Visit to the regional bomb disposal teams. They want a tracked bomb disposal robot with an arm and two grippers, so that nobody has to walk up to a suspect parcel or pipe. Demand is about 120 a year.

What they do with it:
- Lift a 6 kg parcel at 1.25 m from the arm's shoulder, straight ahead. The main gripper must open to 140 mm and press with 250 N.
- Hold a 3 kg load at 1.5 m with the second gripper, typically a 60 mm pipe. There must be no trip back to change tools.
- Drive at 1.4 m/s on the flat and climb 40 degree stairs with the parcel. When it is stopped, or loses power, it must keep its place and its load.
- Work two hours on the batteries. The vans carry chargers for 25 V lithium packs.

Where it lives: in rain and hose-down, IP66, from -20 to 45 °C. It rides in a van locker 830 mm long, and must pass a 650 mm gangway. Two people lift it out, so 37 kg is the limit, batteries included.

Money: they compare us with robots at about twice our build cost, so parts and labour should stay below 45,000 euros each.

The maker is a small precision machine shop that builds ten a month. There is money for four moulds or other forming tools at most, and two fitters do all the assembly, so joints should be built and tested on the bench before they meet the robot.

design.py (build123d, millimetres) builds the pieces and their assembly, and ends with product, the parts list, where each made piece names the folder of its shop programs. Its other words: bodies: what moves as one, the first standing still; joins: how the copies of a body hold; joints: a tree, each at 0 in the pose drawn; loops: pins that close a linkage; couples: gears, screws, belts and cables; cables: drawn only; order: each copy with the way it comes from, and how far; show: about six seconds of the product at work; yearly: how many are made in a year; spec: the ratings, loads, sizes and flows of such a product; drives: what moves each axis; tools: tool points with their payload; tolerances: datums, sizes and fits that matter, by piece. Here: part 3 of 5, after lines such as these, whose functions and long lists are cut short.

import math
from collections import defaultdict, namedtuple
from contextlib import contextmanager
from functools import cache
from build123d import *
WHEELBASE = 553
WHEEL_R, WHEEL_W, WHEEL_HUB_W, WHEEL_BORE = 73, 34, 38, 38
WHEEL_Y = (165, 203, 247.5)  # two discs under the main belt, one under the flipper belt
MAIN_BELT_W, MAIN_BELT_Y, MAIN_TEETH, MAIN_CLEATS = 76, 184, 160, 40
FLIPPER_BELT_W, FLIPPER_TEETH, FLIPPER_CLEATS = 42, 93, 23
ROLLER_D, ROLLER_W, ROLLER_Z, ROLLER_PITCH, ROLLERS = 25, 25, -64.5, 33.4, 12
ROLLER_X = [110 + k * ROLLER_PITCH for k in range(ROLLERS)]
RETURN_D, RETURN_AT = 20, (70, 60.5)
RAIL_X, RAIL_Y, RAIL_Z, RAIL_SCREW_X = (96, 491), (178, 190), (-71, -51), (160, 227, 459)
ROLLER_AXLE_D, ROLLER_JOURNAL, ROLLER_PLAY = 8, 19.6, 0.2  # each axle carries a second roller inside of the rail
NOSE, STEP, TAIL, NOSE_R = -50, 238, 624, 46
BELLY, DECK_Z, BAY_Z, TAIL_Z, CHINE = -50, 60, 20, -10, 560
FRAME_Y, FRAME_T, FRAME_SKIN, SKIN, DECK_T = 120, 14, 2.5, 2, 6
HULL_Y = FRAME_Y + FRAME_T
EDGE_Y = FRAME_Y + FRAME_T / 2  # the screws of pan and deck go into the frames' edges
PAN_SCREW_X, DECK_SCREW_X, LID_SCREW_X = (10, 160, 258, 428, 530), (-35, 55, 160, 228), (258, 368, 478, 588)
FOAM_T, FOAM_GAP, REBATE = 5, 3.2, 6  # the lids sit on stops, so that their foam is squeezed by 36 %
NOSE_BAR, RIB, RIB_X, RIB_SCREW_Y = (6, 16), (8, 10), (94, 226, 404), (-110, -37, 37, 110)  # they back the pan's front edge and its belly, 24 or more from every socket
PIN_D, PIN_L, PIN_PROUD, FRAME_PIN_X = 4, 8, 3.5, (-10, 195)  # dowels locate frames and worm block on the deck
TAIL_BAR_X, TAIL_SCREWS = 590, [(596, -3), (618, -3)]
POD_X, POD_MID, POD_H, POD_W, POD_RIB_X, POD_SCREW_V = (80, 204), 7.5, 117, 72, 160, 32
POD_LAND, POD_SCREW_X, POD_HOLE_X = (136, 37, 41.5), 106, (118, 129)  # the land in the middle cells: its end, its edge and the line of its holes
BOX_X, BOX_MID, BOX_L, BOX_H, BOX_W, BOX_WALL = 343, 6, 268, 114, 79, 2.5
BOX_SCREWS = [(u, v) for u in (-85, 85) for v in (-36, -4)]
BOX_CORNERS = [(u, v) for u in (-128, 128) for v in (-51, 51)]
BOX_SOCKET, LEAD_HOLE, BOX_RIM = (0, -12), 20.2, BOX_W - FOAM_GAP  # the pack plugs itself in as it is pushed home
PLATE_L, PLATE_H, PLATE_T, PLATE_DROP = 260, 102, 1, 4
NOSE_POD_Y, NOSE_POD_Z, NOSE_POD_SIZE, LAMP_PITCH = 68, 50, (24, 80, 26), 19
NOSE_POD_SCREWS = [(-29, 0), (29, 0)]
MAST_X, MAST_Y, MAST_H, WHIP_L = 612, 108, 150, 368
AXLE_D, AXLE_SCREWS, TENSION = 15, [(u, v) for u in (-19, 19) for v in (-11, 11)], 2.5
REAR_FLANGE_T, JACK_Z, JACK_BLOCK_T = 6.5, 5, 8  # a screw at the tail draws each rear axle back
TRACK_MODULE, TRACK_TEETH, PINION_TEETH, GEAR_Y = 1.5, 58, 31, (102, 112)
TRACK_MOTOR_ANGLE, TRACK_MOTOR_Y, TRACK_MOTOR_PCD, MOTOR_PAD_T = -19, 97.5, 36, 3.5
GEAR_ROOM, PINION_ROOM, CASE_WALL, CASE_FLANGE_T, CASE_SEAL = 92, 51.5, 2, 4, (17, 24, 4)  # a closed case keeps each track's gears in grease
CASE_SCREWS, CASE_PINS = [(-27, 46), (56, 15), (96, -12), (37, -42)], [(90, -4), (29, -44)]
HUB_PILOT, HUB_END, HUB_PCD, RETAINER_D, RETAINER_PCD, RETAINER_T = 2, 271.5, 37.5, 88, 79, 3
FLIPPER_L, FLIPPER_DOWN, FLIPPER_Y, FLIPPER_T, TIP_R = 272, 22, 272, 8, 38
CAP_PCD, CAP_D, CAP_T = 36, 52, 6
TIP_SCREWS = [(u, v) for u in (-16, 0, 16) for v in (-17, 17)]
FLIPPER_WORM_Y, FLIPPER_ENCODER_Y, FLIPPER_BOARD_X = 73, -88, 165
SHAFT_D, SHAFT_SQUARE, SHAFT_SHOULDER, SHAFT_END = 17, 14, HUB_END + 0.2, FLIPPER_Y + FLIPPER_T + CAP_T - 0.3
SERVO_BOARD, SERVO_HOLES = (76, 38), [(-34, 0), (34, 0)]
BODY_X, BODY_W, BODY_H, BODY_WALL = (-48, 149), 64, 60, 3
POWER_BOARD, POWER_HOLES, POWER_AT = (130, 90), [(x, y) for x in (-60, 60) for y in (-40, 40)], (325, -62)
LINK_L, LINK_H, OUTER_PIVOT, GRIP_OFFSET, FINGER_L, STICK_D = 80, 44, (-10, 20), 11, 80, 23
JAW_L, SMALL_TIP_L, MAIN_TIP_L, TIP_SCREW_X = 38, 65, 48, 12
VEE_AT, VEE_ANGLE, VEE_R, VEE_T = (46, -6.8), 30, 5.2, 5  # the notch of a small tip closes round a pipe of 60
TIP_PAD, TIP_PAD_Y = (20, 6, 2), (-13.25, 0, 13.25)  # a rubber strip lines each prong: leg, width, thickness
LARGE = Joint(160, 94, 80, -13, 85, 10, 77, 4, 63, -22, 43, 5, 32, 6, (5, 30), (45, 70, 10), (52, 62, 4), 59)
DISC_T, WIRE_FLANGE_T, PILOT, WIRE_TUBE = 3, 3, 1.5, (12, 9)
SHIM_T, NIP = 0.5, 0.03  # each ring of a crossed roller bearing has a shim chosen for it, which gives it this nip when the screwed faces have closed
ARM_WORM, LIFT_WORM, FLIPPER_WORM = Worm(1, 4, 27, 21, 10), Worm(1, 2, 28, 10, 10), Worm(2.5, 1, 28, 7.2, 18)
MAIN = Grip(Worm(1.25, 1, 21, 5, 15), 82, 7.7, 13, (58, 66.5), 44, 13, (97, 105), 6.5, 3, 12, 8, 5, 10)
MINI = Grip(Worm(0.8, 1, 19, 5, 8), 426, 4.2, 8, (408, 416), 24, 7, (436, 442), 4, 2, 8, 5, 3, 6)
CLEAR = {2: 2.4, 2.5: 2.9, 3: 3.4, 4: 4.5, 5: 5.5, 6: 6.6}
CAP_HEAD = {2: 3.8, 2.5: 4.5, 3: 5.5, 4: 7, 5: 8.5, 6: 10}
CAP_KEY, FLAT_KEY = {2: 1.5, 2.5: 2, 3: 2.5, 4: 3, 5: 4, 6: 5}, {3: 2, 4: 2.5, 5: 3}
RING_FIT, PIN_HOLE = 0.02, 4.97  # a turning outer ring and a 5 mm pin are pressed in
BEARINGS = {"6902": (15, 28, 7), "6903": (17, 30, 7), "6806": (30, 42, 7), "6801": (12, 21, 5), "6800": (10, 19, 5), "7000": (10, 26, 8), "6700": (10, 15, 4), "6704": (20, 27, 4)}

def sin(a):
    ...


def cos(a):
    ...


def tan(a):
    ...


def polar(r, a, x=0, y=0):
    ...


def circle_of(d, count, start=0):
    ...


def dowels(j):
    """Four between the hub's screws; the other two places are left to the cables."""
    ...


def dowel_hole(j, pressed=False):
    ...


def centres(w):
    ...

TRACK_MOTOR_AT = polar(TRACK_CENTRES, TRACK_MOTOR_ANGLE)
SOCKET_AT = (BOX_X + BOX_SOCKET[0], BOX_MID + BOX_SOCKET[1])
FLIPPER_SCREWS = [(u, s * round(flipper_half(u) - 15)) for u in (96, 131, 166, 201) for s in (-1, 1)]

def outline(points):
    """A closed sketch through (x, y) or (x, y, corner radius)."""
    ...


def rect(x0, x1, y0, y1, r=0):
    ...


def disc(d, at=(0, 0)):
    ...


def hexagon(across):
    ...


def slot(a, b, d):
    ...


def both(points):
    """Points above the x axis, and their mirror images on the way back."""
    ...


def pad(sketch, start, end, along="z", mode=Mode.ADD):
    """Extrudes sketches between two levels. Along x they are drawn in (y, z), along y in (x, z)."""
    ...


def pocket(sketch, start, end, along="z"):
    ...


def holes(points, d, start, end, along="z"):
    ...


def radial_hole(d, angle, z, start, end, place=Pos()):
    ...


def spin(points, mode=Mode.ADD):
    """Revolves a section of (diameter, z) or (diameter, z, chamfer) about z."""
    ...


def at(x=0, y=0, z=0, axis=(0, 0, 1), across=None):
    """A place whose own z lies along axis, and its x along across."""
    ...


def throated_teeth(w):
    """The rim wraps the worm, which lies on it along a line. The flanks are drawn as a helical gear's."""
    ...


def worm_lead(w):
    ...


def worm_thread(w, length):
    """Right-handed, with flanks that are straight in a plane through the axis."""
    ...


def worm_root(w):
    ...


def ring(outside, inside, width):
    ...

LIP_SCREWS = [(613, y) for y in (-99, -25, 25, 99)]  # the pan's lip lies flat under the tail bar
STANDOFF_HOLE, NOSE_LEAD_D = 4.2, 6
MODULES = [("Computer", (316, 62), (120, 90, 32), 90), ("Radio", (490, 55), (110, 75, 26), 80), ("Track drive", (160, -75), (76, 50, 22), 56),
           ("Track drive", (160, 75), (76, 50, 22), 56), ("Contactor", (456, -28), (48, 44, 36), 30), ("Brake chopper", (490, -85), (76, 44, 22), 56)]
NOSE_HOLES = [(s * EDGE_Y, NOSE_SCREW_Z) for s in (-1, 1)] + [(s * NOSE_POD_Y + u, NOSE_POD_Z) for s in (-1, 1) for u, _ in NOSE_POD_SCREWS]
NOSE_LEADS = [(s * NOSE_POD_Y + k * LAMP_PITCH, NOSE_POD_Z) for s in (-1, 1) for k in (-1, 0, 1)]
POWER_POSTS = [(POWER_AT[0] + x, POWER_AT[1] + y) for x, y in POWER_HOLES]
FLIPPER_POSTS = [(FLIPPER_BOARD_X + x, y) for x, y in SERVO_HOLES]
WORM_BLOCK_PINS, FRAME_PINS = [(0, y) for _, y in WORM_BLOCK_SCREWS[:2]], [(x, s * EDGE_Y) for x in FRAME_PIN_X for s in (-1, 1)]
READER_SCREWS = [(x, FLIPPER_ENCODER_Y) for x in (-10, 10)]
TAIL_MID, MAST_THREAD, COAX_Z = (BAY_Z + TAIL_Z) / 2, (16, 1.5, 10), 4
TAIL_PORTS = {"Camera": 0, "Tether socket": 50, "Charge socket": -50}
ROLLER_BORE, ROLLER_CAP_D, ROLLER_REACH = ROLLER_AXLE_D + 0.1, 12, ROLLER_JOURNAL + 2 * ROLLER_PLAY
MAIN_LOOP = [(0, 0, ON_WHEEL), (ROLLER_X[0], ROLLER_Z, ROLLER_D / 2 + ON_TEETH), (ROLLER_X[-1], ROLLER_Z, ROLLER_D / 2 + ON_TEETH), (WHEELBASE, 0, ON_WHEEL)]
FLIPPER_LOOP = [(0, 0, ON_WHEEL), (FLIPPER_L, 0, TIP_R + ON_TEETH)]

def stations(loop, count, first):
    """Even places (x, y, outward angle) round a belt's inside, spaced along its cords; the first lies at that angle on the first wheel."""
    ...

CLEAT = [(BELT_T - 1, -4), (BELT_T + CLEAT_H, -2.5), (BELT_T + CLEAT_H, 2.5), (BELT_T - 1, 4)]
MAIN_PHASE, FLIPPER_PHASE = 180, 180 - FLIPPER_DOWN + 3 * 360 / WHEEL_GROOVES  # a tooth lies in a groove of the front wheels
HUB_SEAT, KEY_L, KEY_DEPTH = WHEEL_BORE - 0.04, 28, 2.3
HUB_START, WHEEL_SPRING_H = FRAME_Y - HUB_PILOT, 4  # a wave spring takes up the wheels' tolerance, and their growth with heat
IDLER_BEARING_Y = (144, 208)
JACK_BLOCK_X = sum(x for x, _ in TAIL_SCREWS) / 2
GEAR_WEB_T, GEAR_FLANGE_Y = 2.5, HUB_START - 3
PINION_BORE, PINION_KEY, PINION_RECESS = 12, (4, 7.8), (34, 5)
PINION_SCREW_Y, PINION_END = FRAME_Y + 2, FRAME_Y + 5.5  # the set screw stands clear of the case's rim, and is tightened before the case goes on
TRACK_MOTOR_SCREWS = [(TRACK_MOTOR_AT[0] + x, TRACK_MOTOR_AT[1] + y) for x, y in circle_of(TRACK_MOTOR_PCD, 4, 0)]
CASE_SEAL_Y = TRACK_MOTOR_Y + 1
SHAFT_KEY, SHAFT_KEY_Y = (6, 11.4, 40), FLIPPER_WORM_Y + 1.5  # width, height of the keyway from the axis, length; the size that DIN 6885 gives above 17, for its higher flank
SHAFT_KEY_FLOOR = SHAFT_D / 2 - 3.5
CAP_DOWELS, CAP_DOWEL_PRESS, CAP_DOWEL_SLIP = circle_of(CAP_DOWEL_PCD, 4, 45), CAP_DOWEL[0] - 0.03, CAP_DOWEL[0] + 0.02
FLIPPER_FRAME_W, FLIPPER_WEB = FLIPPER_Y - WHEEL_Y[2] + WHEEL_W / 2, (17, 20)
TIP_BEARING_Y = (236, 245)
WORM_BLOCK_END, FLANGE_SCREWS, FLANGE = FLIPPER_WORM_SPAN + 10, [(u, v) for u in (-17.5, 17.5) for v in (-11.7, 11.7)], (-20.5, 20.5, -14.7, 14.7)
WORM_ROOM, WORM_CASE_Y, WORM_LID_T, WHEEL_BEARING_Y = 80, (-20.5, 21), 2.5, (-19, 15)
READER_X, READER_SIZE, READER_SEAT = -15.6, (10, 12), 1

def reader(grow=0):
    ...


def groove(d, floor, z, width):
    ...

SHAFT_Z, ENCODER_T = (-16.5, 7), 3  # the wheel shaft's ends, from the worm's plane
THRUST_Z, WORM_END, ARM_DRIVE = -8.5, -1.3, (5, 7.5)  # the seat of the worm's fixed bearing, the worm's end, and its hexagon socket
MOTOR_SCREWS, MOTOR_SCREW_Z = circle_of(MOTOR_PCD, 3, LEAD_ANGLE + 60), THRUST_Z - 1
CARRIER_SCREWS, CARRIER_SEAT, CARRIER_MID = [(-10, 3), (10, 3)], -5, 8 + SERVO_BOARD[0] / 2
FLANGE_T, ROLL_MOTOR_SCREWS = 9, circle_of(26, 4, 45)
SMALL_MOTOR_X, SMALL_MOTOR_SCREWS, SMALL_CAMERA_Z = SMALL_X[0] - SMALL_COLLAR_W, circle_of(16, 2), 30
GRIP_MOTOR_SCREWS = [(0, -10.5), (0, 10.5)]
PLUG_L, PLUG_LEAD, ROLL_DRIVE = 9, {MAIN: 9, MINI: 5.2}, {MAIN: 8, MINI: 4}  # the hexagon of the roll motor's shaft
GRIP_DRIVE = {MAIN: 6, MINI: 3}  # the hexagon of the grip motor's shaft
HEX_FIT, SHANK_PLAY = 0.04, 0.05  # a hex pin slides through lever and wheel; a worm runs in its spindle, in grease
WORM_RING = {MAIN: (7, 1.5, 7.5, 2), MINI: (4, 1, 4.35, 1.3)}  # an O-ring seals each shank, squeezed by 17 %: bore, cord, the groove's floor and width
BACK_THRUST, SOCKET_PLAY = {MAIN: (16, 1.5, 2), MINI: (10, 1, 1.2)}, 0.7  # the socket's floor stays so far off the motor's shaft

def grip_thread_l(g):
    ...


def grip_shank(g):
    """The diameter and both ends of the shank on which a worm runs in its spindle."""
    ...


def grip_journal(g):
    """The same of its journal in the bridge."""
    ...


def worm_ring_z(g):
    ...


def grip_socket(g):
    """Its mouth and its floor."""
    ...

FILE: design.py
def grip_worm(g):
    """z = 0 lies between the wheels."""
    (shank, start, shoulder), (journal, bridge, end), neck = grip_shank(g), grip_journal(g), worm_root(g.worm) - 0.3
    (_, _, floor, width), (collar_d, _, collar_t) = WORM_RING[g], BACK_THRUST[g]
    with BuildPart() as worm:
        spin([(0, start), (shank, start, 0.3), *groove(shank, floor, worm_ring_z(g), width), (shank, shoulder), (collar_d - 0.2, shoulder), (collar_d - 0.2, shoulder + collar_t), (neck, shoulder + collar_t),
              (neck, bridge), (journal, bridge), (journal, end, 0.3), (0, end)])
        add(worm_thread(g.worm, grip_thread_l(g)))
        pocket(hexagon(GRIP_DRIVE[g]), *grip_socket(g))
    return worm.part


def make_main_worm():
    return grip_worm(MAIN)


def make_small_worm():
    return grip_worm(MINI)


def bridge_screws(g):
    return [(sum(g.bridge) / 2, s * g.bridge_y) for s in (-1, 1)]


def cheek_bolts(g):
    return [(sum(g.nose) / 2, s * g.bolt_y) for s in (-1, 1)]


def cheek(g, wing):
    """Two of them hold the wheels between them; the bolts pass one and screw into the other, each from its own side."""
    y, edge, room, half = centres(g.worm), g.bridge_y + g.screw, grip_thread_l(g) / 2 + 1.5, 5.5 if g is MAIN else 4.5
    with BuildPart() as plate:
        pad(outline(both([(g.bridge[1], edge, 1.5), (g.pivot + g.hub, edge, 3.2), (g.pivot + g.hub / 2 + 2.5, y + g.hub / 2, 3), *wing, (g.nose[0], g.nose_d / 2, 2)])), 0, g.outer - g.inner)
        holes([(g.pivot, -y), (g.pivot, y)], g.hub, 0, g.outer)
        pocket(rect(g.nose[1] - 1.6, g.pivot + room, -half, half, 1.6), 0, 1.6)  # room for the worm and its collar
        holes(cheek_bolts(g)[:1], g.screw + 1, 0, g.outer)
        holes(cheek_bolts(g)[1:], CLEAR[g.screw + 1], 0, g.outer)
        holes(bridge_screws(g)[:1], g.screw, 0, g.outer)
        holes(bridge_screws(g)[1:], CLEAR[g.screw], 0, g.outer)
        if g is MAIN:
            holes([(g.pivot + OUTER_PIVOT[0], s * (y + OUTER_PIVOT[1])) for s in (-1, 1)], PIN_HOLE, 0, g.outer)
    return plate.part


def make_main_cheek():
    x, y = MAIN.pivot + OUTER_PIVOT[0], centres(MAIN.worm) + OUTER_PIVOT[1]
    return cheek(MAIN, [(x + 4, y + 6, 6), (x - 7, y + 6, 6)])


def make_small_cheek():
    return cheek(MINI, [(MINI.pivot, centres(MINI.worm) + 7.5, 6)])


def bridge(g):
    """The worm's front bearing, which takes its thrust."""
    with BuildPart() as block:
        pad(rect(*g.bridge, -g.bridge_y - g.screw, g.bridge_y + g.screw, 1.5), -g.inner, g.inner)
        holes(bridge_screws(g), CLEAR[g.screw], -g.inner, g.inner)
        holes([(0, 0)], g.journal, *g.bridge, "x")
    return block.part


def make_main_bridge():
    return bridge(MAIN)


def make_small_bridge():
    return bridge(MINI)


JAW_H = 28
PIN_SCREW_Z = {MAIN: 17.5, MINI: 11.2}  # a set screw in one ear of a lever holds the hex pin


def hex_pin(g, length):
    with BuildPart() as pin:
        pad(hexagon(g.hexagon), -length / 2, length / 2)
    return pin.part


def make_main_hex_pin():
    return hex_pin(MAIN, LINK_H)


def make_small_hex_pin():
    return hex_pin(MINI, JAW_H)


def make_drive_link():
    """The open frame that a worm wheel swings."""
    gap = MAIN.outer + 0.3
    with BuildPart() as link:
        pad(outline(both([(LINK_L + 7, 7, 7), (LINK_L - 6, 7, 6), (LINK_L - 13, 4.5, 6), (15, 4.5, 6), (7, 8, 6), (-8, 8, 8)])), -LINK_H / 2, LINK_H / 2)
        pocket([rect(-12, 31, -gap, gap, 2.6), rect(36, 46, -gap, gap, 2.6), rect(51, 64, -gap, gap, 2.6), rect(67.5, LINK_L + 12, -gap, gap, 2.6)], -8, 8, "y")
        pocket(hexagon(MAIN.hexagon + HEX_FIT), -LINK_H / 2, LINK_H / 2)
        radial_hole(3, 90, PIN_SCREW_Z[MAIN], 0, 9)
        holes([(LINK_L, 0)], PIN_HOLE, -LINK_H / 2, LINK_H / 2)
    return link.part


def make_outer_link():
    h = MAIN.inner - 0.2
    with BuildPart() as link:
        pad(outline(both([(LINK_L + 5, 5, 5), (LINK_L - 4, 5, 4), (LINK_L - 9, 3, 5), (9, 3, 5), (4, 5, 4), (-5, 5, 5)])), -h, h)
        holes([(0, 0), (LINK_L, 0)], 5.1, -h, h)
    return link.part


PAD_X, PAD_T, FINGER_H, TANG_T, TIP_T = (26, FINGER_L), 3, 38, 6, 6


def tang(root, inner):
    """The lug behind a tool tip, with the hole for its thumb screw."""
    pad(outline([(root - 1, -10), (root + TIP_SCREW_X + 10, -10, 10), (root + TIP_SCREW_X + 10, 10, 10), (root - 1, 10)]), inner, inner + TANG_T, "y")
    holes([(root + TIP_SCREW_X, 0)], CLEAR[5], inner, inner + TANG_T, "y")


def make_finger():
    """It turns on the drive link at the origin, and grips toward -y."""
    (x, y), inner, root, h = OUTER_PIVOT, PAD_T - GRIP_OFFSET, MAIN.outer, FINGER_H / 2
    with BuildPart() as finger:
        pad(outline([(-6.5, -6.5, 6), (8, -6.5, 5), (14, inner, 5), (FINGER_L, inner), (FINGER_L, 6, 2), (FINGER_L - 6, 11, 4), (24, 11, 8), (x + 6, y + 5.5, 5), (x - 7, y + 5.5, 5)]), -h, h)
        for s in (-1, 1):
            pocket(rect(-20, 12, -20, 30), s * root, s * h)
        pocket(rect(-24, 1, -MAIN.inner, MAIN.inner, 2.6), 7.5, 30, "y")
        pocket(rect(6, 23, -9.5, 9.5, 2.6), 7.5, 30, "y")
        pocket([slot((30, z), (FINGER_L - 8, z), 4) for z in (-12, -4, 4, 12)], 8, 12, "y")
        tang(FINGER_L, TIP_T - GRIP_OFFSET)
        holes([(0, 0)], 5.1, -h, h)
        holes([OUTER_PIVOT], PIN_HOLE, -h, h)
    return finger.part


def make_finger_pad():
    with BuildPart() as rubber:
        pad(rect(*PAD_X, 1 - FINGER_H / 2, FINGER_H / 2 - 1, 3), 0, PAD_T)
    return rubber.part


def fork(length, height, slots, r):
    """The outline of a tool tip; its square root bears on the finger's end."""
    return outline(both([(length, height / 2, 2), (26, height / 2, 5), (17, 9, 5), (0, 9)])) - [rect(a, length + 5, b, c, r) for a, b, c in slots]


def make_main_tip():
    with BuildPart() as tip:
        pad(fork(MAIN_TIP_L, 30, [(27, -8, 8)], 1.6), 0, TIP_T)
        holes([(TIP_SCREW_X, 0)], 5, 0, TIP_T)
    return tip.part


def make_small_tip():
    """It grips toward +z; its prongs are cranked to a notch, whose outer flank hooks round the work."""
    (x, z), slope, back = VEE_AT, tan(VEE_ANGLE), VEE_AT[1] - VEE_T / cos(VEE_ANGLE)
    rise = (SMALL_TIP_L - x) * slope
    with BuildPart() as tip:
        pad(outline([(0, 0), (x + back / slope, 0, VEE_R), (x, back, VEE_R + VEE_T), (SMALL_TIP_L, back + rise), (SMALL_TIP_L, z + rise), (x, z, VEE_R), (x - (TIP_T - z) / slope, TIP_T, 3), (0, TIP_T)]), -20, 20, "y")
        pad(fork(SMALL_TIP_L, 33, [(36, -10, -3), (36, 3, 10)], 3.2), back, TIP_T, mode=Mode.INTERSECT)
        holes([(TIP_SCREW_X, 0)], 5, 0, TIP_T)
    return tip.part


def make_tip_pad():
    """It is bonded in the notch, whose corner is the origin."""
    (leg, width, t), fold = TIP_PAD, 2 * VEE_ANGLE
    end = polar(leg, fold)
    with BuildPart() as rubber:
        pad(outline([(-leg, 0), (0, 0, VEE_R), end, polar(t, fold + 90, *end), (-t * tan(VEE_ANGLE), t, VEE_R - t), (-leg, t)]), -width / 2, width / 2, "y")
    return rubber.part


JAW_INNER, JAW_WEB = -8, (9.3, 11.5)  # the web covers the worm wheel


def make_small_jaw():
    """It turns with its worm wheel at the origin, and grips toward -y."""
    gap, h = MINI.outer + 0.3, JAW_H / 2
    with BuildPart() as jaw:
        pad(outline([(-6, -6, 6), (5, -6, 5), (12, -1, 5), (20, -1, 3.2), (26, JAW_INNER, 3), (JAW_L, JAW_INNER), (JAW_L, 5), (22, JAW_WEB[1], 6), (-6, JAW_WEB[1], 2)]), -h, h)
        pocket(rect(-12, 19, -gap, gap, 2.6), -8, JAW_WEB[0], "y")
        pocket(rect(7, 13, -gap, gap, 2.6), *JAW_WEB, "y")
        tang(JAW_L, JAW_INNER + TIP_T)
        pocket(hexagon(MINI.hexagon + HEX_FIT), -h, h)
        radial_hole(3, 90, PIN_SCREW_Z[MINI], 0, JAW_WEB[1])
    return jaw.part


# ---------------------------------------------------------------- bought parts
# A motor: case, pilot, shaft with its reach and hexagon, face screws, whether a servo board sits behind it
Motor = namedtuple("Motor", "sold_as grams d length pilot shaft reach hexagon end screws screw board")
MOTORS = {
    "Track motor": Motor("brushless planetary gear motor 48 mm, 24 V 250 W, 9 to 1, 5.9 N m, with encoder and a spring brake of 1 N m on its rotor", 880, 48, 94, (22, 2), PINION_BORE, 28, 0, 0, circle_of(TRACK_MOTOR_PCD, 4), 4, False),
    "Flipper motor": Motor("brushless planetary gear motor 36 mm, 24 V 150 W, 90 to 1, 11.5 N m, 15 N m peak, with spring brake and encoder", 680, 36, 150, (26, 2), 8, 10.9, 6, 9.4, [], 3, False),
    "Arm motor": Motor("brushless motor 32 mm, 24 V 150 W, 0.16 N m, with spring brake and encoder", 360, 32, 105, (16, 1.5), 6, 9, ARM_DRIVE[0], 7.3, MOTOR_SCREWS, 3, True),
    "Short motor": Motor("brushless motor 32 mm, 24 V 60 W, 0.11 N m, with spring brake and encoder", 270, 32, 78, (16, 1.5), 6, 9, ARM_DRIVE[0], 7.3, MOTOR_SCREWS, 3, True),
    "Main roll motor": Motor("planetary gear motor 32 mm, 24 V 20 W, 531 to 1, 8 N m, with batteryless multi-turn absolute encoder, SSI", 320, 32, 88, (19, 2), 10, 25, 8, 9, ROLL_MOTOR_SCREWS, 3, False),
    "Main grip motor": Motor("planetary gear motor 26 mm, 24 V 22 W, 231 to 1, 5.6 N m, 7.5 N m peak, with encoder", 200, 26, 80, (9.9, 1), 7, 10.5, 6, 9.3, GRIP_MOTOR_SCREWS, 2.5, False),
    "Small roll motor": Motor("planetary gear motor 22 mm, 24 V 8 W, 370 to 1, 2 N m, with batteryless multi-turn absolute encoder, SSI", 135, 22, 72, (9.9, 1.5), 5, 28, 4, 9, SMALL_MOTOR_SCREWS, 2, False),
    "Small grip motor": Motor("planetary gear motor 16 mm, 24 V 6 W, 256 to 1, 1.2 N m, with encoder", 60, 16, 62, (5.9, 1), 3.6, 6, 3, 4.8, [], 2, False),
}
# What is held in a hole by a nut: thread, collar, height, depth, name as sold, finish
PANEL_UNITS = {"Stop button": (16, 20, 27, 34, "sealed emergency stop button 16 mm, twist release, 2 NC", "red plastic"), "Main switch": (19, 22, 3, 32, "sealed latching push switch 19 mm, 24 V 5 A", "black plastic"),
               "Vent": (12, 17, 6, 14, "membrane vent M12, IP68", "black plastic"), "Tether socket": (16, 20, 5, 18, "sealed tether socket M16, 8 poles, with cap", "black plastic"),
               "Charge socket": (16, 20, 5, 18, "sealed charging socket M16, 2 poles 10 A, keyed, with cap", "black plastic"),
               "Battery socket": (20, 24, 3, 22, "sealed blind-mate battery socket M20, 2 poles 40 A, keyed", "black plastic")}
BATTERY_NOSE, BATTERY_PLUG = (18, 10), (28, 22)  # the nose of a pack's socket, and the plug that is sunk in the pack's back
SOCKET_Z = 12
# PTFE sleeves where cables pass a joint: hole, bore, length
LINERS, LINER_PRESS = {"Cable liner": (WIRE_TUBE[1], 8, 56), "Hub liner": (14, 12, 14), "Neck liner": (7.5, 7, 3.5), "Body liner": (13, 12, 8.5), "Plug liner": (3.5, 2.5, PLUG_L)}, 0.2
# Rubber bushes where cables pass a wall: hole, bore, wall
GROMMETS = {"Small grommet": (8, 5, 3), "Nose grommet": (NOSE_LEAD_D, 4, SKIN + NOSE_BAR[0]), "Turret grommet": (16, 13, SKIN), "Head grommet": (12, 9, BODY_WALL)}


def turned(points):
    with BuildPart() as part:
        spin(points)
    return part.part


def socket_screw(head, m, length, key, depth):
    """head: its section from the shank up to the axis."""
    top = head[-1][1]
    with BuildPart() as screw:
        spin([(0, -length), (m, -length, 0.12 * m), *head])
        pocket(hexagon(key), top - depth, top)
    return screw.part


def cap_screw(m, length):
    return socket_screw([(m, 0), (CAP_HEAD[m], 0), (CAP_HEAD[m], m, 0.1 * m), (0, m)], m, length, CAP_KEY[m], 0.55 * m)


def low_cap_screw(m, length):
    """DIN 7984; under the turret's wave generator its head leaves 2 mm."""
    return socket_screw([(m, 0), (CAP_HEAD[m], 0), (CAP_HEAD[m], 4, 0.1 * m), (0, 4)], m, length, 4, 3)


def roller_screw():
    """ISO 7380-2, with a collar."""
    return socket_screw([(5, 0), (11.8, 0), (11.8, 1), (8.6, 1), (4, 2.75), (0, 2.75)], 5, 8, FLAT_KEY[5], 1.8)

def knurled_screw(m, length):
    return socket_screw([(m, 0), (10, 0, 0.5), (10, 7, 0.8), (0, 7)], m, length, CAP_KEY[m], 2)


def cone_screw(m, length):
    """ISO 4027."""
    with BuildPart() as screw:
        spin([(0, -length), (m / 4, -length), (m, 3 * m / 8 - length), (m, 0), (0, 0)])
        pocket(hexagon(m / 2), -0.45 * m, 0)
    return screw.part


def button_screw(m, length):
    return socket_screw([(m, 0), (1.9 * m, 0), (1.9 * m, 0.1 * m), (1.5 * m, 0.37 * m), (0.8 * m, 0.55 * m), (0, 0.55 * m)], m, length, FLAT_KEY[m], 0.35 * m)


def countersunk_screw(m, length):
    return socket_screw([(m, -0.62 * m), (2.24 * m, 0), (0, 0)], m, length, FLAT_KEY[m], 0.4 * m)


def hexagon_screw(m, length):
    with BuildPart() as screw:
        spin([(0, -length), (m, -length, 0.12 * m), (m, 0), (0, 0)])
        pad(hexagon(1.75 * m), 0, 0.7 * m)
    return screw.part


def set_screw(m, length):
    return socket_screw([(m, 0), (0, 0)], m, length, m / 2, 0.45 * m)


def tapping_screw(m, length):
    return turned([(0, -length), (0.6, -length), (m, 2.3 - length), (m, 0), (5.5, 0), (5.5, 1.4), (3.6, 2.4), (0, 2.4)])


def shoulder_screw(length):
    """ISO 7379, 6 mm; it seats on z = 0."""
    return socket_screw([(5, -2.4), (3.86, -2.4), (3.86, 0), (6, 0, 0.2), (6, length), (10, length), (10, length + 4.5, 0.4), (0, length + 4.5)], 5, 9.5, 3, 2.4)


def thumb_screw():
    with BuildPart() as screw:
        spin([(0, -12), (5, -12, 0.6), (5, 0), (16, 0, 0.4), (16, 4, 0.6), (0, 4)])
        holes(circle_of(9.5, 4, 45), 2.6, 2, 4)
    return screw.part


def dowel(d, length):
    return turned([(0, 0), (d, 0, d / 10), (d, length, d / 10), (0, length)])


def insert(m, length):
    return turned([(m, -length), (m + 1, -length), (m + 1, 0), (m, 0)])


def clinch_nut():
    return turned([(3, -0.9), (STANDOFF_HOLE, -0.9), (STANDOFF_HOLE, 0), (6.3, 0), (6.3, 1.5), (3, 1.5)])


def parallel_key(width, height, length):
    """It stands on x = 0 and lies along z."""
    with BuildPart() as key:
        pad(slot((0, (width - length) / 2), (0, (length - width) / 2), width), 0, height, "x")
    return key.part


def circlip(groove, outside, thickness):
    with BuildPart() as clip:
        pad(disc(outside) - disc(groove) - rect(-2, 2, -outside, 0), 0, thickness)
        holes([(s * 3.6, -math.sqrt((groove + outside) ** 2 / 16 - 3.6**2)) for s in (-1, 1)], 1.5, 0, thickness)
    return clip.part


def spiral_ring(groove, outside, thickness):
    """Its two turns are drawn as one open ring."""
    with BuildPart() as clip:
        pad(disc(outside) - disc(groove) - rect(-2, 2, -outside, 0), 0, thickness)
    return clip.part


def inner_ring(bore, outside, width, share=0.32):
    return ring(bore + share * (outside - bore), bore, width)


def outer_ring(bore, outside, width, share=0.32):
    inside = bore + share * (outside - bore) + 0.2
    return turned([(inside, 0.3), (outside - 3, 0.3), (outside - 3, 0), (outside, 0, 0.2), (outside, width, 0.2), (outside - 3, width), (outside - 3, width - 0.3), (inside, width - 0.3)])


def roller_race(bore, outside, width):
    """The outer ring of a crossed roller bearing."""
    return turned([((bore + outside) / 2 + 0.5, 0), (outside, 0, 0.3), (outside, width, 0.3), ((bore + outside) / 2 + 0.5, width)])


def lip_seal(bore, outside, width):
    return turned([(outside, 0), (outside, width), (bore + 1.5, width), (bore, width / 2), (bore, width / 2 - 0.6), (bore + 2.5, width - 1.2), (outside - 2, width - 1.2), (outside - 2, 0)])


def o_ring(bore, d=1.5):
    with BuildPart() as cord:
        Torus((bore + d) / 2, d / 2)
    return cord.part


def bearing_shim(j):
    return ring(j.bearing[1] - 0.1, j.bearing[1] - 6, SHIM_T)


def hub_shim(j):
    return ring(j.seal[0] - 0.4, j.bearing[0] + 0.1, SHIM_T)


def flipper_worm_wheel():
    """Its bore is drawn without the slots that take the clutch's outer discs."""
    with BuildPart() as wheel:
        throated_teeth(FLIPPER_WORM)
        holes([(0, 0)], LIMITER_PACK, -FLIPPER_WORM.face / 2, FLIPPER_WORM.face / 2)
    return wheel.part


def grip_wheel(g):
    with BuildPart() as wheel:
        throated_teeth(g.worm)
        spin([(0, -g.outer), (g.hub - 0.04, -g.outer, 0.3), (g.hub - 0.04, g.outer, 0.3), (0, g.outer)])
        pocket(hexagon(g.hexagon + HEX_FIT), -g.outer, g.outer)
    return wheel.part


def circular_spline(j):
    with BuildPart() as spline:
        spin([(j.cup + 0.3, 0), (j.spline, 0, 0.3), (j.spline, j.spline_w, 0.3), (j.cup + 0.3, j.spline_w)])
        holes(circle_of(j.pcd, 12), CLEAR[j.screw], 0, j.spline_w)
    return spline.part


def flexspline(j):
    floor, seat = j.boss_z, j.boss_z + j.boss_t
    with BuildPart() as cup:
        spin([(14, floor), (j.boss, floor), (j.boss, floor + 0.6), (j.cup, floor + 0.6, 0.6), (j.cup, j.spline_w), (j.cup - 1.2, j.spline_w), (j.cup - 1.2, floor + 1.2), (j.boss, floor + 1.2), (j.boss, seat), (14, seat)])
        holes(circle_of(j.boss_pcd, 6), CLEAR[j.boss_screw], floor, seat)
        holes(dowels(j), dowel_hole(j), floor, seat)
    return cup.part


def wave_generator(j):
    top = j.spline_w - 0.3
    return turned([(24, 0, 0.2), (j.cup - 1.5, 0, 0.3), (j.cup - 1.5, top, 0.3), (j.cup - 12, top), (j.cup - 12, top - 0.4), (28, top - 0.4), (28, top), (24, top)])


def encoder_ring():
    return turned([(WIRE_TUBE[0] + 0.04, 0), (14.8, 0), (14.8, 0.5), (20, 0.5), (20, ENCODER_T), (WIRE_TUBE[0] + 0.04, ENCODER_T)])


def encoder_head(height):
    with BuildPart() as head:
        pad(reader(), 0, height)
    return head.part


FLIPPER_RING_D = 25
READER_DROP = DECK_Z - FLIPPER_RING_D / 2 - 0.5


def flipper_encoder_head():
    """It hangs from the deck, which is z = 0."""
    with BuildPart() as head:
        pad(reader(), -READER_DROP, 0)
        pad(rect(-14, 14, -READER_SIZE[1] / 2, READER_SIZE[1] / 2, 2), -8, 0)
        holes([(x, 0) for x, _ in READER_SCREWS], 3, -8, 0)
    return head.part


def motor_case(name):
    """Its face is z = 0 and its shaft points to -z."""
    m = MOTORS[name]
    with BuildPart() as case:
        spin([(m.shaft + 0.2, -m.pilot[1]), (m.pilot[0], -m.pilot[1]), (m.pilot[0], 0), (m.d, 0, 0.3), (m.d, 0.3 * m.length), (m.d - 1, 0.3 * m.length), (m.d - 1, 0.3 * m.length + 1), (m.d, 0.3 * m.length + 1), (m.d, m.length, 0.4), (0, m.length), (0, 10.2), (m.shaft + 0.2, 10.2)])
        if name == "Flipper motor":
            pad(rect(*FLANGE, 2) - disc(m.shaft + 0.2), 0, 4)
            holes(FLANGE_SCREWS, CLEAR[3], 0, 4)
            holes([(0, 0)], 22, -m.pilot[1], -1)
        for points, d, start, end in motor_holes(m):
            holes(points, d, start, end)
    return case.part


def motor_holes(m):
    """The tapped holes in a motor's face, and those behind it for its servo board."""
    return [(m.screws, m.screw, 0, 2.2 * m.screw)] * bool(m.screws) + [(CARRIER_SCREWS, 3, m.length - 5, m.length)] * m.board


def motor_shaft(name):
    m = MOTORS[name]
    with BuildPart() as shaft:
        pad(disc(m.shaft - 0.01), m.end - m.reach if m.hexagon else -m.reach, 10)
        if m.hexagon:
            pad(hexagon(m.hexagon - HEX_FIT), -m.reach, m.end - m.reach)
        if name == "Track motor":
            pad(rect(0, PINION_KEY[1] - 0.1, 0.02 - PINION_KEY[0] / 2, PINION_KEY[0] / 2 - 0.02), 2 - m.reach, 18 - m.reach)
    return shaft.part


LIMITER_D, LIMITER_PACK, LIMITER_THREAD, LIMITER_NUT_T, LIMITER_PLAY = 62, 56, 36, 5.5, 0.1


def limiter_hub():
    """Its pack of friction discs lies inside the worm wheel, whose middle is z = 0. It runs on two bearings, and floats on the shaft's keys."""
    h, bore, (d, _, w), (back, front) = FLIPPER_WORM.face / 2, SHAFT_D + LIMITER_PLAY, BEARINGS["6806"], WHEEL_BEARING_Y
    with BuildPart() as hub:
        spin([(bore, back, 0.5), (d, back, 0.4), (d, back + w), (d + 3, back + w), (d + 3, back + w + 0.5), (LIMITER_D, back + w + 0.5), (LIMITER_D, -h), (LIMITER_PACK, -h), (LIMITER_PACK, h - 0.2), (LIMITER_THREAD, h - 0.2),
              (LIMITER_THREAD, h + LIMITER_NUT_T), (d + 3, h + LIMITER_NUT_T), (d + 3, front), (d, front), (d, front + w, 0.4), (bore, front + w, 0.5)])
        pocket(rect(-SHAFT_KEY[1], SHAFT_KEY[1], -SHAFT_KEY[0] / 2, SHAFT_KEY[0] / 2), back, front + w)
    return hub.part


def limiter_nut():
    """With its disc springs and friction lining."""
    with BuildPart() as nut:
        pad(disc(LIMITER_D), 0, 2.5)
        pad(hexagon(46), 2.5, LIMITER_NUT_T)
        holes([(0, 0)], LIMITER_THREAD, 0, LIMITER_NUT_T)
    return nut.part


def module(name):
    """A cased unit with cooling ribs, and a keyed socket at each end."""
    (length, width, height), gap = next(row[2:] for row in MODULES if row[0] == name)
    with BuildPart() as case:
        pad(rect(-length / 2, length / 2, -width / 2, width / 2, 3), 0, height)
        pocket([rect(8 - length / 2, length / 2 - 8, y - 1.5, y + 1.5) for y in range(-(width // 16) * 6, width // 2 - 6, 6)], height - 3, height)
        for s in (-1, 1):
            pocket(outline([(-10, SOCKET_Z - 5), (10, SOCKET_Z - 5), (10, SOCKET_Z + 2), (7, SOCKET_Z + 5), (-10, SOCKET_Z + 5)]), s * (length / 2 - 4), s * length / 2, "x")
        holes([(s * gap / 2, 0) for s in (-1, 1)], 4, 0, 8)
    return case.part


PACK_L, PACK_H, PACK_T = 211, BOX_H - 2 * BOX_WALL - 0.4, BOX_RIM - BOX_WALL


def battery_pack():
    with BuildPart() as pack:
        pad(rect(-PACK_L / 2, PACK_L / 2, -PACK_H / 2, PACK_H / 2, 10), 0, PACK_T)
        holes(BOX_SCREWS, 13, 0, 5)
        holes([BOX_SOCKET], BATTERY_PLUG[0], 0, BATTERY_PLUG[1])
    return pack.part


def optic(d, length):
    """A camera or lamp in a round case; it looks along +z from z = 0."""
    return turned([(0, -length), (d, -length, 0.5), (d, 0, 0.4), (d - 3, 0), (d - 3, -1.5), (0, -1.5)])


def back_camera():
    """With the sun shade that stands out of the camera head."""
    return turned([(0, -18), (16, -18, 0.5), (16, 4, 1), (9, 6), (9, 16, 1), (5, 16), (5, 13), (0, 13)])


def whip():
    """A knurled nut, a spring and a glass fibre radome; its plug points to -z."""
    coils = [(d, z + k) for z in range(38, 62, 4) for d, k in ((11, 0), (14, 1), (14, 3))]
    with BuildPart() as antenna:
        spin([(0, -10), (12, -10, 1), (12, 0), (13, 0), (13, 5), (18, 5, 1), (18, 24), (16.5, 24), (16.5, 26), (18, 26), (18, 37, 1.5), (11, 37), *coils, (11, 62), (16.5, 63), (16.5, 86), (15, 86), (15, 88), (16, 88),
              (16, WHIP_L - 12), (17.5, WHIP_L - 12), (17.5, WHIP_L, 1.5), (0, WHIP_L)])
    return antenna.part


def panel_unit(name):
    """A switch, vent or socket as it stands in its hole, with its collar on z = 0."""
    d, collar, height, depth = PANEL_UNITS[name][:4]
    head = [(collar, 5), (13, 5), (13, 13), (30, 13, 1.5), (30, height, 5)] if name == "Stop button" else [(collar, height, 0.6), (collar - 6, height), (collar - 6, height - 1)]
    if name == "Battery socket":
        head = [(collar, height, 0.6), (BATTERY_NOSE[0], height), (BATTERY_NOSE[0], height + BATTERY_NOSE[1], 1)]
    return turned([(0, -depth), (d - 2, -depth), (d - 2, -13), (d, -12), (d, 0), (collar, 0), *head, (0, head[-1][1])])


def battery_plug():
    """It floats in the pack's back, which is z = 0, and its funnel finds the socket's nose."""
    (nose, length), (d, depth), mouth = BATTERY_NOSE, BATTERY_PLUG, PANEL_UNITS["Battery socket"][2]
    return turned([(nose + 0.1, mouth + 0.5, 2), (d, mouth + 0.5), (d, depth), (0, depth), (0, mouth + length), (nose + 0.1, mouth + length)])


def panel_nut(d):
    with BuildPart() as nut:
        pad(hexagon(d + 3) - disc(d), 0, 3)
    return nut.part


def liner(hole, bore, length):
    """It keeps the cables off a metal hole."""
    return ring(hole + LINER_PRESS, bore, length)


def grommet(hole, cable, length):
    return turned([(cable, 0), (hole + 3, 0), (hole + 3, 1.5), (hole, 1.5), (hole, length + 1.5), (cable, length + 1.5)])


def stick():
    return turned([(0, -44), (STICK_D - 6, -44), (STICK_D, -39), (STICK_D, 39), (STICK_D - 6, 44), (0, 44)])


# ---------------------------------------------------------------- where every copy sits, what it moves with, and how it goes in
PLACES, BODIES, JOINS, ORDER = defaultdict(list), {"hull": []}, [], [[]]
JOINTS, COUPLES, LOOPS, DRIVES, CABLES, SCREWS = [], [], [], [], [], {}
OUT, IN, AHEAD = (0, 0, 1), (0, 0, -1), (1, 0, 0)
OVER = Rot(180, 0, 0)


def xyz(vector):
    return [round(c, 4) + 0 for c in vector]


def spot(place, *point):
    return xyz((place * Pos(*point)).position)


def heading(place, way=OUT):
    return xyz((place * Pos(*way)).position - place.position)


def copy(piece, place, body):
    PLACES[piece].append(place)
    BODIES.setdefault(body, []).append(name := f"{piece}-{len(PLACES[piece])}")
    return name


def step(names, place, way, travel, **more):
    ORDER[-1].append({"put": names, "from": heading(place, way), "travel": travel, **more} if ORDER[-1] else {"put": names})


def put(piece, place, body, way=OUT, travel=60, **joins):
    """One copy, which comes along one of its own axes; press=other or glue=other joins it."""
    name = copy(piece, place, body)
    step([name], place, way, travel)
    JOINS.extend([name, other, how] for how, other in joins.items())
    return name


def put_all(piece, places, body, way=OUT, travel=60, **joins):
    names = [copy(piece, place, body) for place in places]
    step(names, places[0], way, travel)
    JOINS.extend([name, other, how] for name in names for how, other in joins.items())
    return names


def screws(kind, m, length, frame, points, z, body, travel=None):
    """Their heads bear at z and look along the frame's +z."""
    SCREWS[name := f"{kind} screw M{m}x{length}"] = (kind, m, length)
    return put_all(name, [frame * Pos(x, y, z) for x, y in points], body, OUT, travel or length + 1)


def screws_below(kind, m, length, frame, points, z, body):
    return screws(kind, m, length, frame * OVER, [(x, -y) for x, y in points], -z, body)


def radial_screw(m, length, frame, angle, z, tip, body, kind="Set"):
    return screws(kind, m, length, frame * at(0, 0, z, (cos(angle), sin(angle), 0), OUT), [(0, 0)], tip + length, body)


@contextmanager
def aside(name, place, way=OUT, travel=100, **more):
    """What is put inside is built on the bench, and then goes in as one."""
    ORDER.append([])
    yield
    steps = ORDER.pop()
    ORDER[-1].append({"group": name, "steps": steps})
    first = all("group" in each for each in ORDER[-1])
    ORDER[-1].append({"put": ["@" + name]} if first else {"put": ["@" + name], "from": heading(place, way), "travel": travel, **more})


def bearing(kind, place, inner, outer, way=OUT, travel=60):
    """inner and outer: a ring's body, and the copy that it is pressed to, if any."""
    names = [copy(f"{kind} {part} ring", place, body) for part, (body, _) in (("inner", inner), ("outer", outer))]
    step(names, place, way, travel)
    JOINS.extend([name, seat, "press"] for name, (_, seat) in zip(names, (inner, outer)) if seat)
    return names


def motor(kind, place, body, turning, shaft_turn=0, travel=40):
    names = [copy(kind, place, body), copy(kind + " shaft", place * Rot(0, 0, shaft_turn), turning)]
    step(names, place, OUT, travel)
    return names


def hinge(name, on, place, span=None, moves=None):
    JOINTS.append({"name": name, "type": "hinge", "on": on, "moves": moves or name, "at": spot(place, 0, 0, 0), "axis": heading(place), **({"range": list(span)} if span else {})})


def drive(joint, by, rated, peak, speed, brake=False):
    DRIVES.append({"joint": joint, "by": by, "rated": rated, "peak": peak, "speed": speed, "brake": brake})


def couple(follows, driver, between, **how):
    COUPLES.append({"follows": follows, "drive": driver, "between": between, **how})


def worm_ratio(w, wheel, worm):
    """The turns of a right-handed worm for one of its wheel, each about its own z."""
    toward = worm.position - wheel.position
    return -math.copysign(w.teeth / w.starts, Plane(wheel).z_dir.cross(toward).dot(Plane(worm).z_dir))


def worm_play(w, wheel, worm):
    """How far the worm must turn for its thread to lie in the wheel's gaps."""
    toward, a, b = worm.position - wheel.position, Plane(wheel), Plane(worm)
    turned_from = lambda way, plane: math.degrees(math.atan2(way.cross(plane.x_dir).dot(plane.z_dir), way.dot(plane.x_dir)))
    return 180 / w.starts + worm_ratio(w, wheel, worm) * turned_from(toward, a) - turned_from(-toward, b)


def screwed(w, worm):
    return {"lead": worm_lead(w), "at": spot(worm, 0, 0, 0)}


FLIPPER_ANGLE = 180 + FLIPPER_DOWN


def cleat_corners(loop, count, first, turn=0):
    corners = [polar(v, a + 90, *polar(u, a, x, y)) for x, y, a in stations(loop, count, first) for u, v in CLEAT]
    return [(x * cos(turn) - y * sin(turn), x * sin(turn) + y * cos(turn)) for x, y in corners]


def lowest(corners, tilt):
    return min(z * cos(tilt) - x * sin(tilt) for x, z in corners)


FEET = cleat_corners(MAIN_LOOP, MAIN_CLEATS, MAIN_PHASE), cleat_corners(FLIPPER_LOOP, FLIPPER_CLEATS, FLIPPER_PHASE, FLIPPER_ANGLE)
TILT = min((k / 100 for k in range(300, 600)), key=lambda tilt: abs(lowest(FEET[0], tilt) - lowest(FEET[1], tilt)))
CHASSIS = Pos(0, 0, -lowest(FEET[0] + FEET[1], TILT)) * Rot(0, TILT, 0)
SIDES = {-1: "left", 1: "right"}


def side(s, u=0, v=0, y=0, turn=0):
    """A place on one side, with z outward and x turned up from the tail."""
    return CHASSIS * at(u, s * y, v, (0, s, 0), (cos(turn), 0, sin(turn)))


def level(u=0, v=0, y=0, turn=0):
    """A place that faces left."""
    return side(-1, u, v, -y, turn)


def upright(s, points):
    """Points given as (x, z) of the chassis, in a side's own frame."""
    return [(u, -s * v) for u, v in points]


def end_cap(place, body):
    put("End washer", place, body)
    screws("Countersunk", 5, 12, place, [(0, 0)], 4, body)


def servo_board(place, kind, body):
    back = place * Pos(0, 0, MOTORS[kind].length)
    put("Board carrier", back, body)
    screws("Button", 3, 6, back, CARRIER_SCREWS, 3, body)
    board = back * at(0, CARRIER_SEAT, CARRIER_MID, (0, 1, 0), OUT)
    put("Servo board", board, body, OUT, 20)
    screws("Tapping", 2.9, 6.5, board, SERVO_HOLES, 1.6, body)
    return board


def panel(name, place, thickness):
    put(name, place, "hull")
    put(name + " nut", place * Pos(0, 0, -thickness - 3), "hull", IN, 35)


def corded_belt(size, place, body, way, travel):
    """It comes from its mould with the carcass inside."""
    with aside(f"{size.lower()} belt {len(PLACES[size + ' belt']) + 1}", place, way, travel):
        weave = put(f"{size} carcass", place, body)
        return put(f"{size} belt", place, body, overmould=weave)


def dowel_pins(points, into):
    put_all("Deck dowel", [CHASSIS * Pos(x, y, DECK_Z + PIN_PROUD - PIN_L) for x, y in points], "hull", OUT, 20, press=into)


# ---------------------------------------------------------------- chassis
PINION_TURN = TRACK_MOTOR_ANGLE + 180 + 180 / PINION_TEETH + TRACK_MOTOR_ANGLE * TRACK_TEETH / PINION_TEETH
IDLER_TURN = min((a % 360 for x, _, a in stations(MAIN_LOOP, MAIN_TEETH, MAIN_PHASE) if x > WHEELBASE + WHEEL_R / 2))
SLIDE = 330  # a side comes on over the cross shaft


def track_drive(s, frame):
    """The hollow front hub with its gear and motor."""
    track, pinion, origin = f"{SIDES[s]} track", f"{SIDES[s]} pinion", side(s)
    bearing("Large bearing", side(s, y=FRAME_Y), (track, None), ("hull", None), IN)
    put("Bearing retainer", side(s, y=FRAME_Y - RETAINER_T), "hull", IN)
    screws_below("Button", 4, 10, origin, circle_of(RETAINER_PCD, 4, 45), FRAME_Y - RETAINER_T, "hull")
    put("Large seal", side(s, y=FRAME_Y + LARGE.bearing[2]), "hull", press=frame)  # it stops on the bearing
    with aside(f"{track} hub", origin, OUT, 40):
        hub = put("Drive hub", origin, track)
        put("Large hub shim", side(s, y=FRAME_Y + LARGE.bearing[2]), track, IN, 20)
        for y, way in ((HUB_START, IN), (HUB_END - BEARINGS["6903"][2], OUT)):
            bearing("Bearing 6903", side(s, y=y), ("flippers", None), (track, hub), way)
    gear = put("Track gear", origin, track, IN)
    screws_below("Cap", 4, 12, origin, circle_of(HUB_PCD, 6), GEAR_FLANGE_Y, track)
    put_all("Deck dowel", [side(s, u, v, FRAME_Y - PIN_PROUD) for u, v in CASE_PINS], "hull", IN, 20, press=frame)
    axis = side(s, *TRACK_MOTOR_AT, 0, PINION_TURN)
    with aside(f"{track} motor", origin, IN, 40):
        case = put(f"{SIDES[s].title()} gear case", origin, "hull")
        put("Case seal", side(s, y=CASE_SEAL_Y), "hull", press=case)
        by = motor("Track motor", side(s, *TRACK_MOTOR_AT, TRACK_MOTOR_Y) * OVER, "hull", pinion, s * PINION_TURN)
        screws("Countersunk", 4, 10, origin, upright(s, TRACK_MOTOR_SCREWS), TRACK_MOTOR_Y + MOTOR_PAD_T, "hull")
        small = put("Track pinion", axis, pinion)
        radial_screw(4, 5, axis, 90, PINION_SCREW_Y, PINION_BORE / 2, pinion)
    screws_below("Cap", 4, 12, origin, upright(s, CASE_SCREWS), FRAME_Y - CASE_FLANGE_T, "hull")
    hinge(track, "hull", level(y=s * MAIN_BELT_Y))
    hinge(pinion, "hull", level(*TRACK_MOTOR_AT, s * GEAR_Y[0]))
    couple(pinion, track, [small, gear], ratio=-TRACK_TEETH / PINION_TEETH)
    drive(track, by, 10, 25, 1210, True)


def rollers(s, name, seats):
    """seats: each roller's piece, and the face that it runs beside."""
    names = [f"{SIDES[s]} {name} {k}" for k in range(1, len(seats) + 1)]
    step([copy(piece, seat * Pos(0, 0, ROLLER_PLAY), body) for body, (piece, seat) in zip(names, seats)], seats[0][1], OUT, 40)
    for body, (_, seat) in zip(names, seats):
        hinge(body, "hull", seat)


def battery_side(s):
    """Pod, battery and roller rail."""
    origin, box = side(s), side(s, BOX_X, BOX_MID, HULL_Y, 90 + 90 * s)
    pod = put("Side pod", side(s, 0, POD_MID, HULL_Y), "hull")
    put("Pod insert", side(s, *RETURN_AT, HULL_Y + POD_W), "hull", press=pod)
    put("Pod screw", side(s, POD_SCREW_X, POD_MID + POD_LAND[2], HULL_Y + POD_W), "hull", OUT, 10)
    screws_below("Cap", 5, 25, origin, upright(s, [(POD_RIB_X, POD_MID + k * POD_SCREW_V) for k in (-1, 1)]), FRAME_Y, "hull")
    put("Battery box", box, "hull")
    screws("Button", 4, 10, box, BOX_SCREWS, BOX_WALL, "hull")
    inlet = side(s, *SOCKET_AT, HULL_Y + BOX_WALL)
    panel("Battery socket", inlet, BOX_WALL + FRAME_SKIN)
    step([copy("Battery pack", box * Pos(0, 0, BOX_WALL), "hull"), copy("Battery plug", inlet, "hull")], box, OUT, 90)
    rim = box * Pos(0, 0, BOX_W)
    with aside(f"{SIDES[s]} battery lid", box, OUT, 20):
        lid = put("Battery lid", rim, "hull")
        put("Bright plate", rim * Pos(0, -PLATE_DROP, SKIN), "hull", glue=lid)
        put("Battery gasket", rim * Pos(0, 0, -(FOAM_T + FOAM_GAP) / 2), "hull", IN, 20, glue=lid)
    screws("Button", 4, 10, rim, BOX_CORNERS, SKIN, "hull")
    rail = CHASSIS * Pos(0, s * sum(RAIL_Y) / 2, 0)
    with aside(f"{SIDES[s]} roller rail", rail, IN, 60):
        bar = put("Roller rail", rail, "hull")
        rollers(s, "inner roller", [("Roller", side(s, x, ROLLER_Z, RAIL_Y[0]) * OVER) for x in ROLLER_X])
        put_all("Roller axle", [side(s, x, ROLLER_Z, RAIL_Y[1]) for x in ROLLER_X], "hull", IN, 60, press=bar)
    screws_below("Countersunk", 4, 30, rail, [(x, 0) for x in RAIL_SCREW_X], RAIL_Z[0], "hull")


def running_gear(s):
    """Rear axle, wheels, main belt and rollers; it gives the front wheel that drives the flipper's belt."""
    track, idler, axle, rear = f"{SIDES[s]} track", f"{SIDES[s]} idler", side(s, WHEELBASE), side(s, WHEELBASE, turn=IDLER_TURN)
    put("Rear axle", axle, "hull")
    screws("Hexagon", 4, 16, axle, AXLE_SCREWS, HULL_Y + REAR_FLANGE_T, "hull")  # a spanner locks them between frame and wheel, once the jack screw has drawn the belt tight
    screws("Cap", 4, 55, CHASSIS * at(TAIL, s * (HULL_Y + REAR_FLANGE_T / 2), JACK_Z, AHEAD), [(0, 0)], 0, "hull")
    with aside(f"{idler} sleeve", rear):
        sleeve_copy = put("Idler sleeve", rear, idler)
        for y, way in zip(IDLER_BEARING_Y, (IN, OUT)):
            bearing("Bearing 6902", side(s, WHEELBASE, 0, y), ("hull", None), (idler, sleeve_copy), way)
    end_cap(side(s, WHEELBASE, 0, IDLER_BEARING_Y[1] + BEARINGS["6902"][2]), "hull")
    keys = lambda place, levels, body: put_all("Wheel key", [place * Pos(WHEEL_BORE / 2 - KEY_DEPTH, 0, y) for y in levels], body, AHEAD, 15)
    keys(side(s), WHEEL_Y[:2], track)
    keys(rear, WHEEL_Y[:2], idler)
    wheel = lambda u, y, turn, body: put("Wheel", level(u, 0, s * y, turn), body, (0, 0, -s), 140)
    front, back = wheel(0, WHEEL_Y[0], 0, track), wheel(WHEELBASE, WHEEL_Y[0], IDLER_TURN, idler)
    band = corded_belt("Main", level(y=s * MAIN_BELT_Y), "hull", (0, 0, -s), 140)
    second = [wheel(u, WHEEL_Y[1], turn, body) for u, turn, body in ((0, 0, track), (WHEELBASE, IDLER_TURN, idler))]
    for place, body in ((side(s), track), (rear, idler)):
        put("Wheel spring", place * Pos(0, 0, WHEEL_Y[1] + WHEEL_HUB_W / 2), body)
    put("Wheel spacer", side(s, y=WHEEL_Y[1] + WHEEL_HUB_W / 2 + WHEEL_SPRING_H), track)
    keys(side(s), WHEEL_Y[2:], track)
    outer = wheel(0, WHEEL_Y[2], 0, track)
    for place, y, body in ((side(s), WHEEL_Y[2], track), (rear, WHEEL_Y[1] + WHEEL_SPRING_H, idler)):
        put("Wheel circlip", place * Pos(0, 0, y + WHEEL_HUB_W / 2), body, OUT, 15)
    seats = [("Roller", side(s, x, ROLLER_Z, RAIL_Y[1])) for x in ROLLER_X] + [("Return roller", side(s, *RETURN_AT, HULL_Y + POD_W))]
    rollers(s, "roller", seats)
    put_all("Roller screw", [seat * Pos(0, 0, ROLLER_REACH) for _, seat in seats[:-1]], "hull", OUT, 40)
    put("Return roller screw", seats[-1][1], "hull", OUT, 40)
    hinge(idler, "hull", level(WHEELBASE, 0, s * MAIN_BELT_Y))
    for discs in ([back, front], second[::-1]):  # the belt's teeth lie in both pairs of discs
        couple(idler, track, discs, belt=band)
    return outer


def flipper(s, front_wheel):
    origin, tip, name = side(s, turn=FLIPPER_ANGLE), side(s, *polar(FLIPPER_L, FLIPPER_ANGLE), 0, FLIPPER_ANGLE), f"{SIDES[s]} tip wheel"
    with aside(f"{SIDES[s]} flipper", origin):
        plate = put("Flipper plate", origin * Pos(0, 0, FLIPPER_Y), "flippers")
        put_all("Cap dowel", [origin * Pos(x, y, FLIPPER_Y + 0.3) for x, y in CAP_DOWELS], "flippers", OUT, 20, press=plate)
        put("Flipper cap", origin, "flippers")
        screws("Countersunk", 4, 12, origin, circle_of(CAP_PCD, 4), FLIPPER_Y + FLIPPER_T + CAP_T, "flippers")
        put("Flipper frame", origin * Pos(0, 0, FLIPPER_Y - FLIPPER_FRAME_W), "flippers", IN)
        screws_below("Cap", 4, 25, origin, FLIPPER_SCREWS, FLIPPER_Y - 19, "flippers")
        put("Tip axle", tip, "flippers", IN)
        screws("Button", 3, 12, tip, TIP_SCREWS, FLIPPER_Y + FLIPPER_T - 1.5, "flippers")
        with aside(name, tip, IN):
            wheel = put("Tip wheel", tip, name)
            for y, way in zip(TIP_BEARING_Y, (IN, OUT)):
                bearing("Bearing 6902", tip * Pos(0, 0, y), ("flippers", None), (name, wheel), way)
        end_cap(tip * Pos(0, 0, TIP_BEARING_Y[0]) * OVER, "flippers")
    end_cap(origin * Pos(0, 0, FLIPPER_Y + FLIPPER_T + CAP_T), "flippers")
    band = corded_belt("Flipper", level(0, 0, s * WHEEL_Y[2], FLIPPER_ANGLE), "flippers", (0, 0, -s), 80)
    hinge(name, "flippers", level(*polar(FLIPPER_L, FLIPPER_ANGLE), s * WHEEL_Y[2]))
    couple(name, f"{SIDES[s]} track", [wheel, front_wheel], belt=band)


SHAFT = side(1, turn=FLIPPER_ANGLE)
CLUTCH, WORM_BLOCK = SHAFT * Pos(0, 0, FLIPPER_WORM_Y), CHASSIS * Pos(0, FLIPPER_WORM_Y, 0)

def hull():
    shaft = put("Cross shaft", SHAFT, "flippers")
    for turn in (0, 180):
        put("Shaft key", SHAFT * Rot(0, 0, turn) * Pos(SHAFT_KEY_FLOOR, 0, SHAFT_KEY_Y), "flippers", AHEAD, 15)
    put("Flipper encoder ring", SHAFT * Pos(0, 0, FLIPPER_ENCODER_Y - ENCODER_T / 2), "flippers", IN, 240, glue=shaft)
    flipper_drive()
    for s in SIDES:
        with aside(f"{SIDES[s]} side", side(s), OUT, SLIDE):
            frame = put(f"{SIDES[s].title()} frame", level(y=s * FRAME_Y), "hull")
            track_drive(s, frame)
            battery_side(s)
            dowel_pins([(x, y) for x, y in FRAME_PINS if s * y > 0], frame)
    with aside("tail", CHASSIS, AHEAD, 60):
        bar = put("Tail bar", CHASSIS, "hull")
        put("Camera", CHASSIS * at(TAIL + 1, TAIL_PORTS["Camera"], TAIL_MID, AHEAD), "hull", glue=bar)
        put_all("Small grommet", [CHASSIS * at(TAIL_BAR_X - 1.5, s * MAST_Y, COAX_Z, AHEAD) for s in SIDES], "hull", IN, 20, press=bar)
        for name in ("Tether socket", "Charge socket"):
            panel(name, CHASSIS * at(TAIL, TAIL_PORTS[name], TAIL_MID, AHEAD), 6)
    for s in SIDES:
        put("Jack block", side(s, JACK_BLOCK_X, 0, HULL_Y, 90 + 90 * s), "hull")
        screws("Button", 4, 30, side(s), upright(s, TAIL_SCREWS), HULL_Y + JACK_BLOCK_T, "hull")
    nose = CHASSIS * at(NOSE - SKIN, 0, 0, (-1, 0, 0), (0, -1, 0))
    with aside("belly", CHASSIS, along(260), 150):  # from below and a little ahead, so that the nose bar clears the gear cases
        pan = put("Belly pan", CHASSIS, "hull")
        put_all("Long standoff", [CHASSIS * Pos(x, y, BELLY - SKIN) for x, y in POWER_POSTS], "hull", IN, 20, press=pan)
        put_all("Tall standoff", [CHASSIS * Pos(x, y, BELLY - SKIN) for x, y in FLIPPER_POSTS], "hull", IN, 20, press=pan)
        put_all("Belly rib", [CHASSIS * Pos(x, 0, BELLY) for x in RIB_X], "hull")
        screws_below("Button", 4, 10, CHASSIS, [(x, y) for x in RIB_X for y in RIB_SCREW_Y], BELLY - SKIN, "hull")
        put("Nose bar", CHASSIS, "hull", AHEAD, 20)
        put_all("Nose grommet", [nose * at(y, z, -SKIN - NOSE_BAR[0] - 1.5) for y, z in NOSE_LEADS], "hull", IN, 20, press=pan)
        for name, (x, y), _, gap in MODULES:
            put(name, CHASSIS * Pos(x, y, BELLY), "hull")
            screws_below("Button", 4, 8, CHASSIS, [(x + k * gap / 2, y) for k in (-1, 1)], BELLY - SKIN, "hull")
        put("Power board", POWER_BOARD_AT, "hull")
        screws("Button", 3, 6, POWER_BOARD_AT, POWER_HOLES, 1.6, "hull")
        put("Servo board", FLIPPER_BOARD_AT, "hull")
        screws("Button", 3, 6, FLIPPER_BOARD_AT, SERVO_HOLES, 1.6, "hull")
        for s in SIDES:
            place = nose * Pos(s * NOSE_POD_Y, NOSE_POD_Z, 0)
            with aside(f"{SIDES[s]} nose camera", place):
                pod = put("Nose pod", place, "hull")
                put("Camera", place * Pos(0, 0, NOSE_POD_SIZE[0] - 2), "hull", glue=pod)
                put_all("Lamp", [place * Pos(k * LAMP_PITCH, 0, NOSE_POD_SIZE[0] - 2) for k in (-1, 1)], "hull", glue=pod)
            screws_below("Button", 4, 16, place, NOSE_POD_SCREWS, -SKIN - NOSE_BAR[0], "hull")
    screws_below("Button", 4, 10, CHASSIS, [(x, s * EDGE_Y) for x in PAN_SCREW_X for s in SIDES], BELLY - SKIN, "hull")
    screws_below("Button", 4, 10, CHASSIS, LIP_SCREWS, TAIL_Z - SKIN, "hull")
    screws("Button", 4, 10, nose, NOSE_HOLES[:2], 0, "hull")
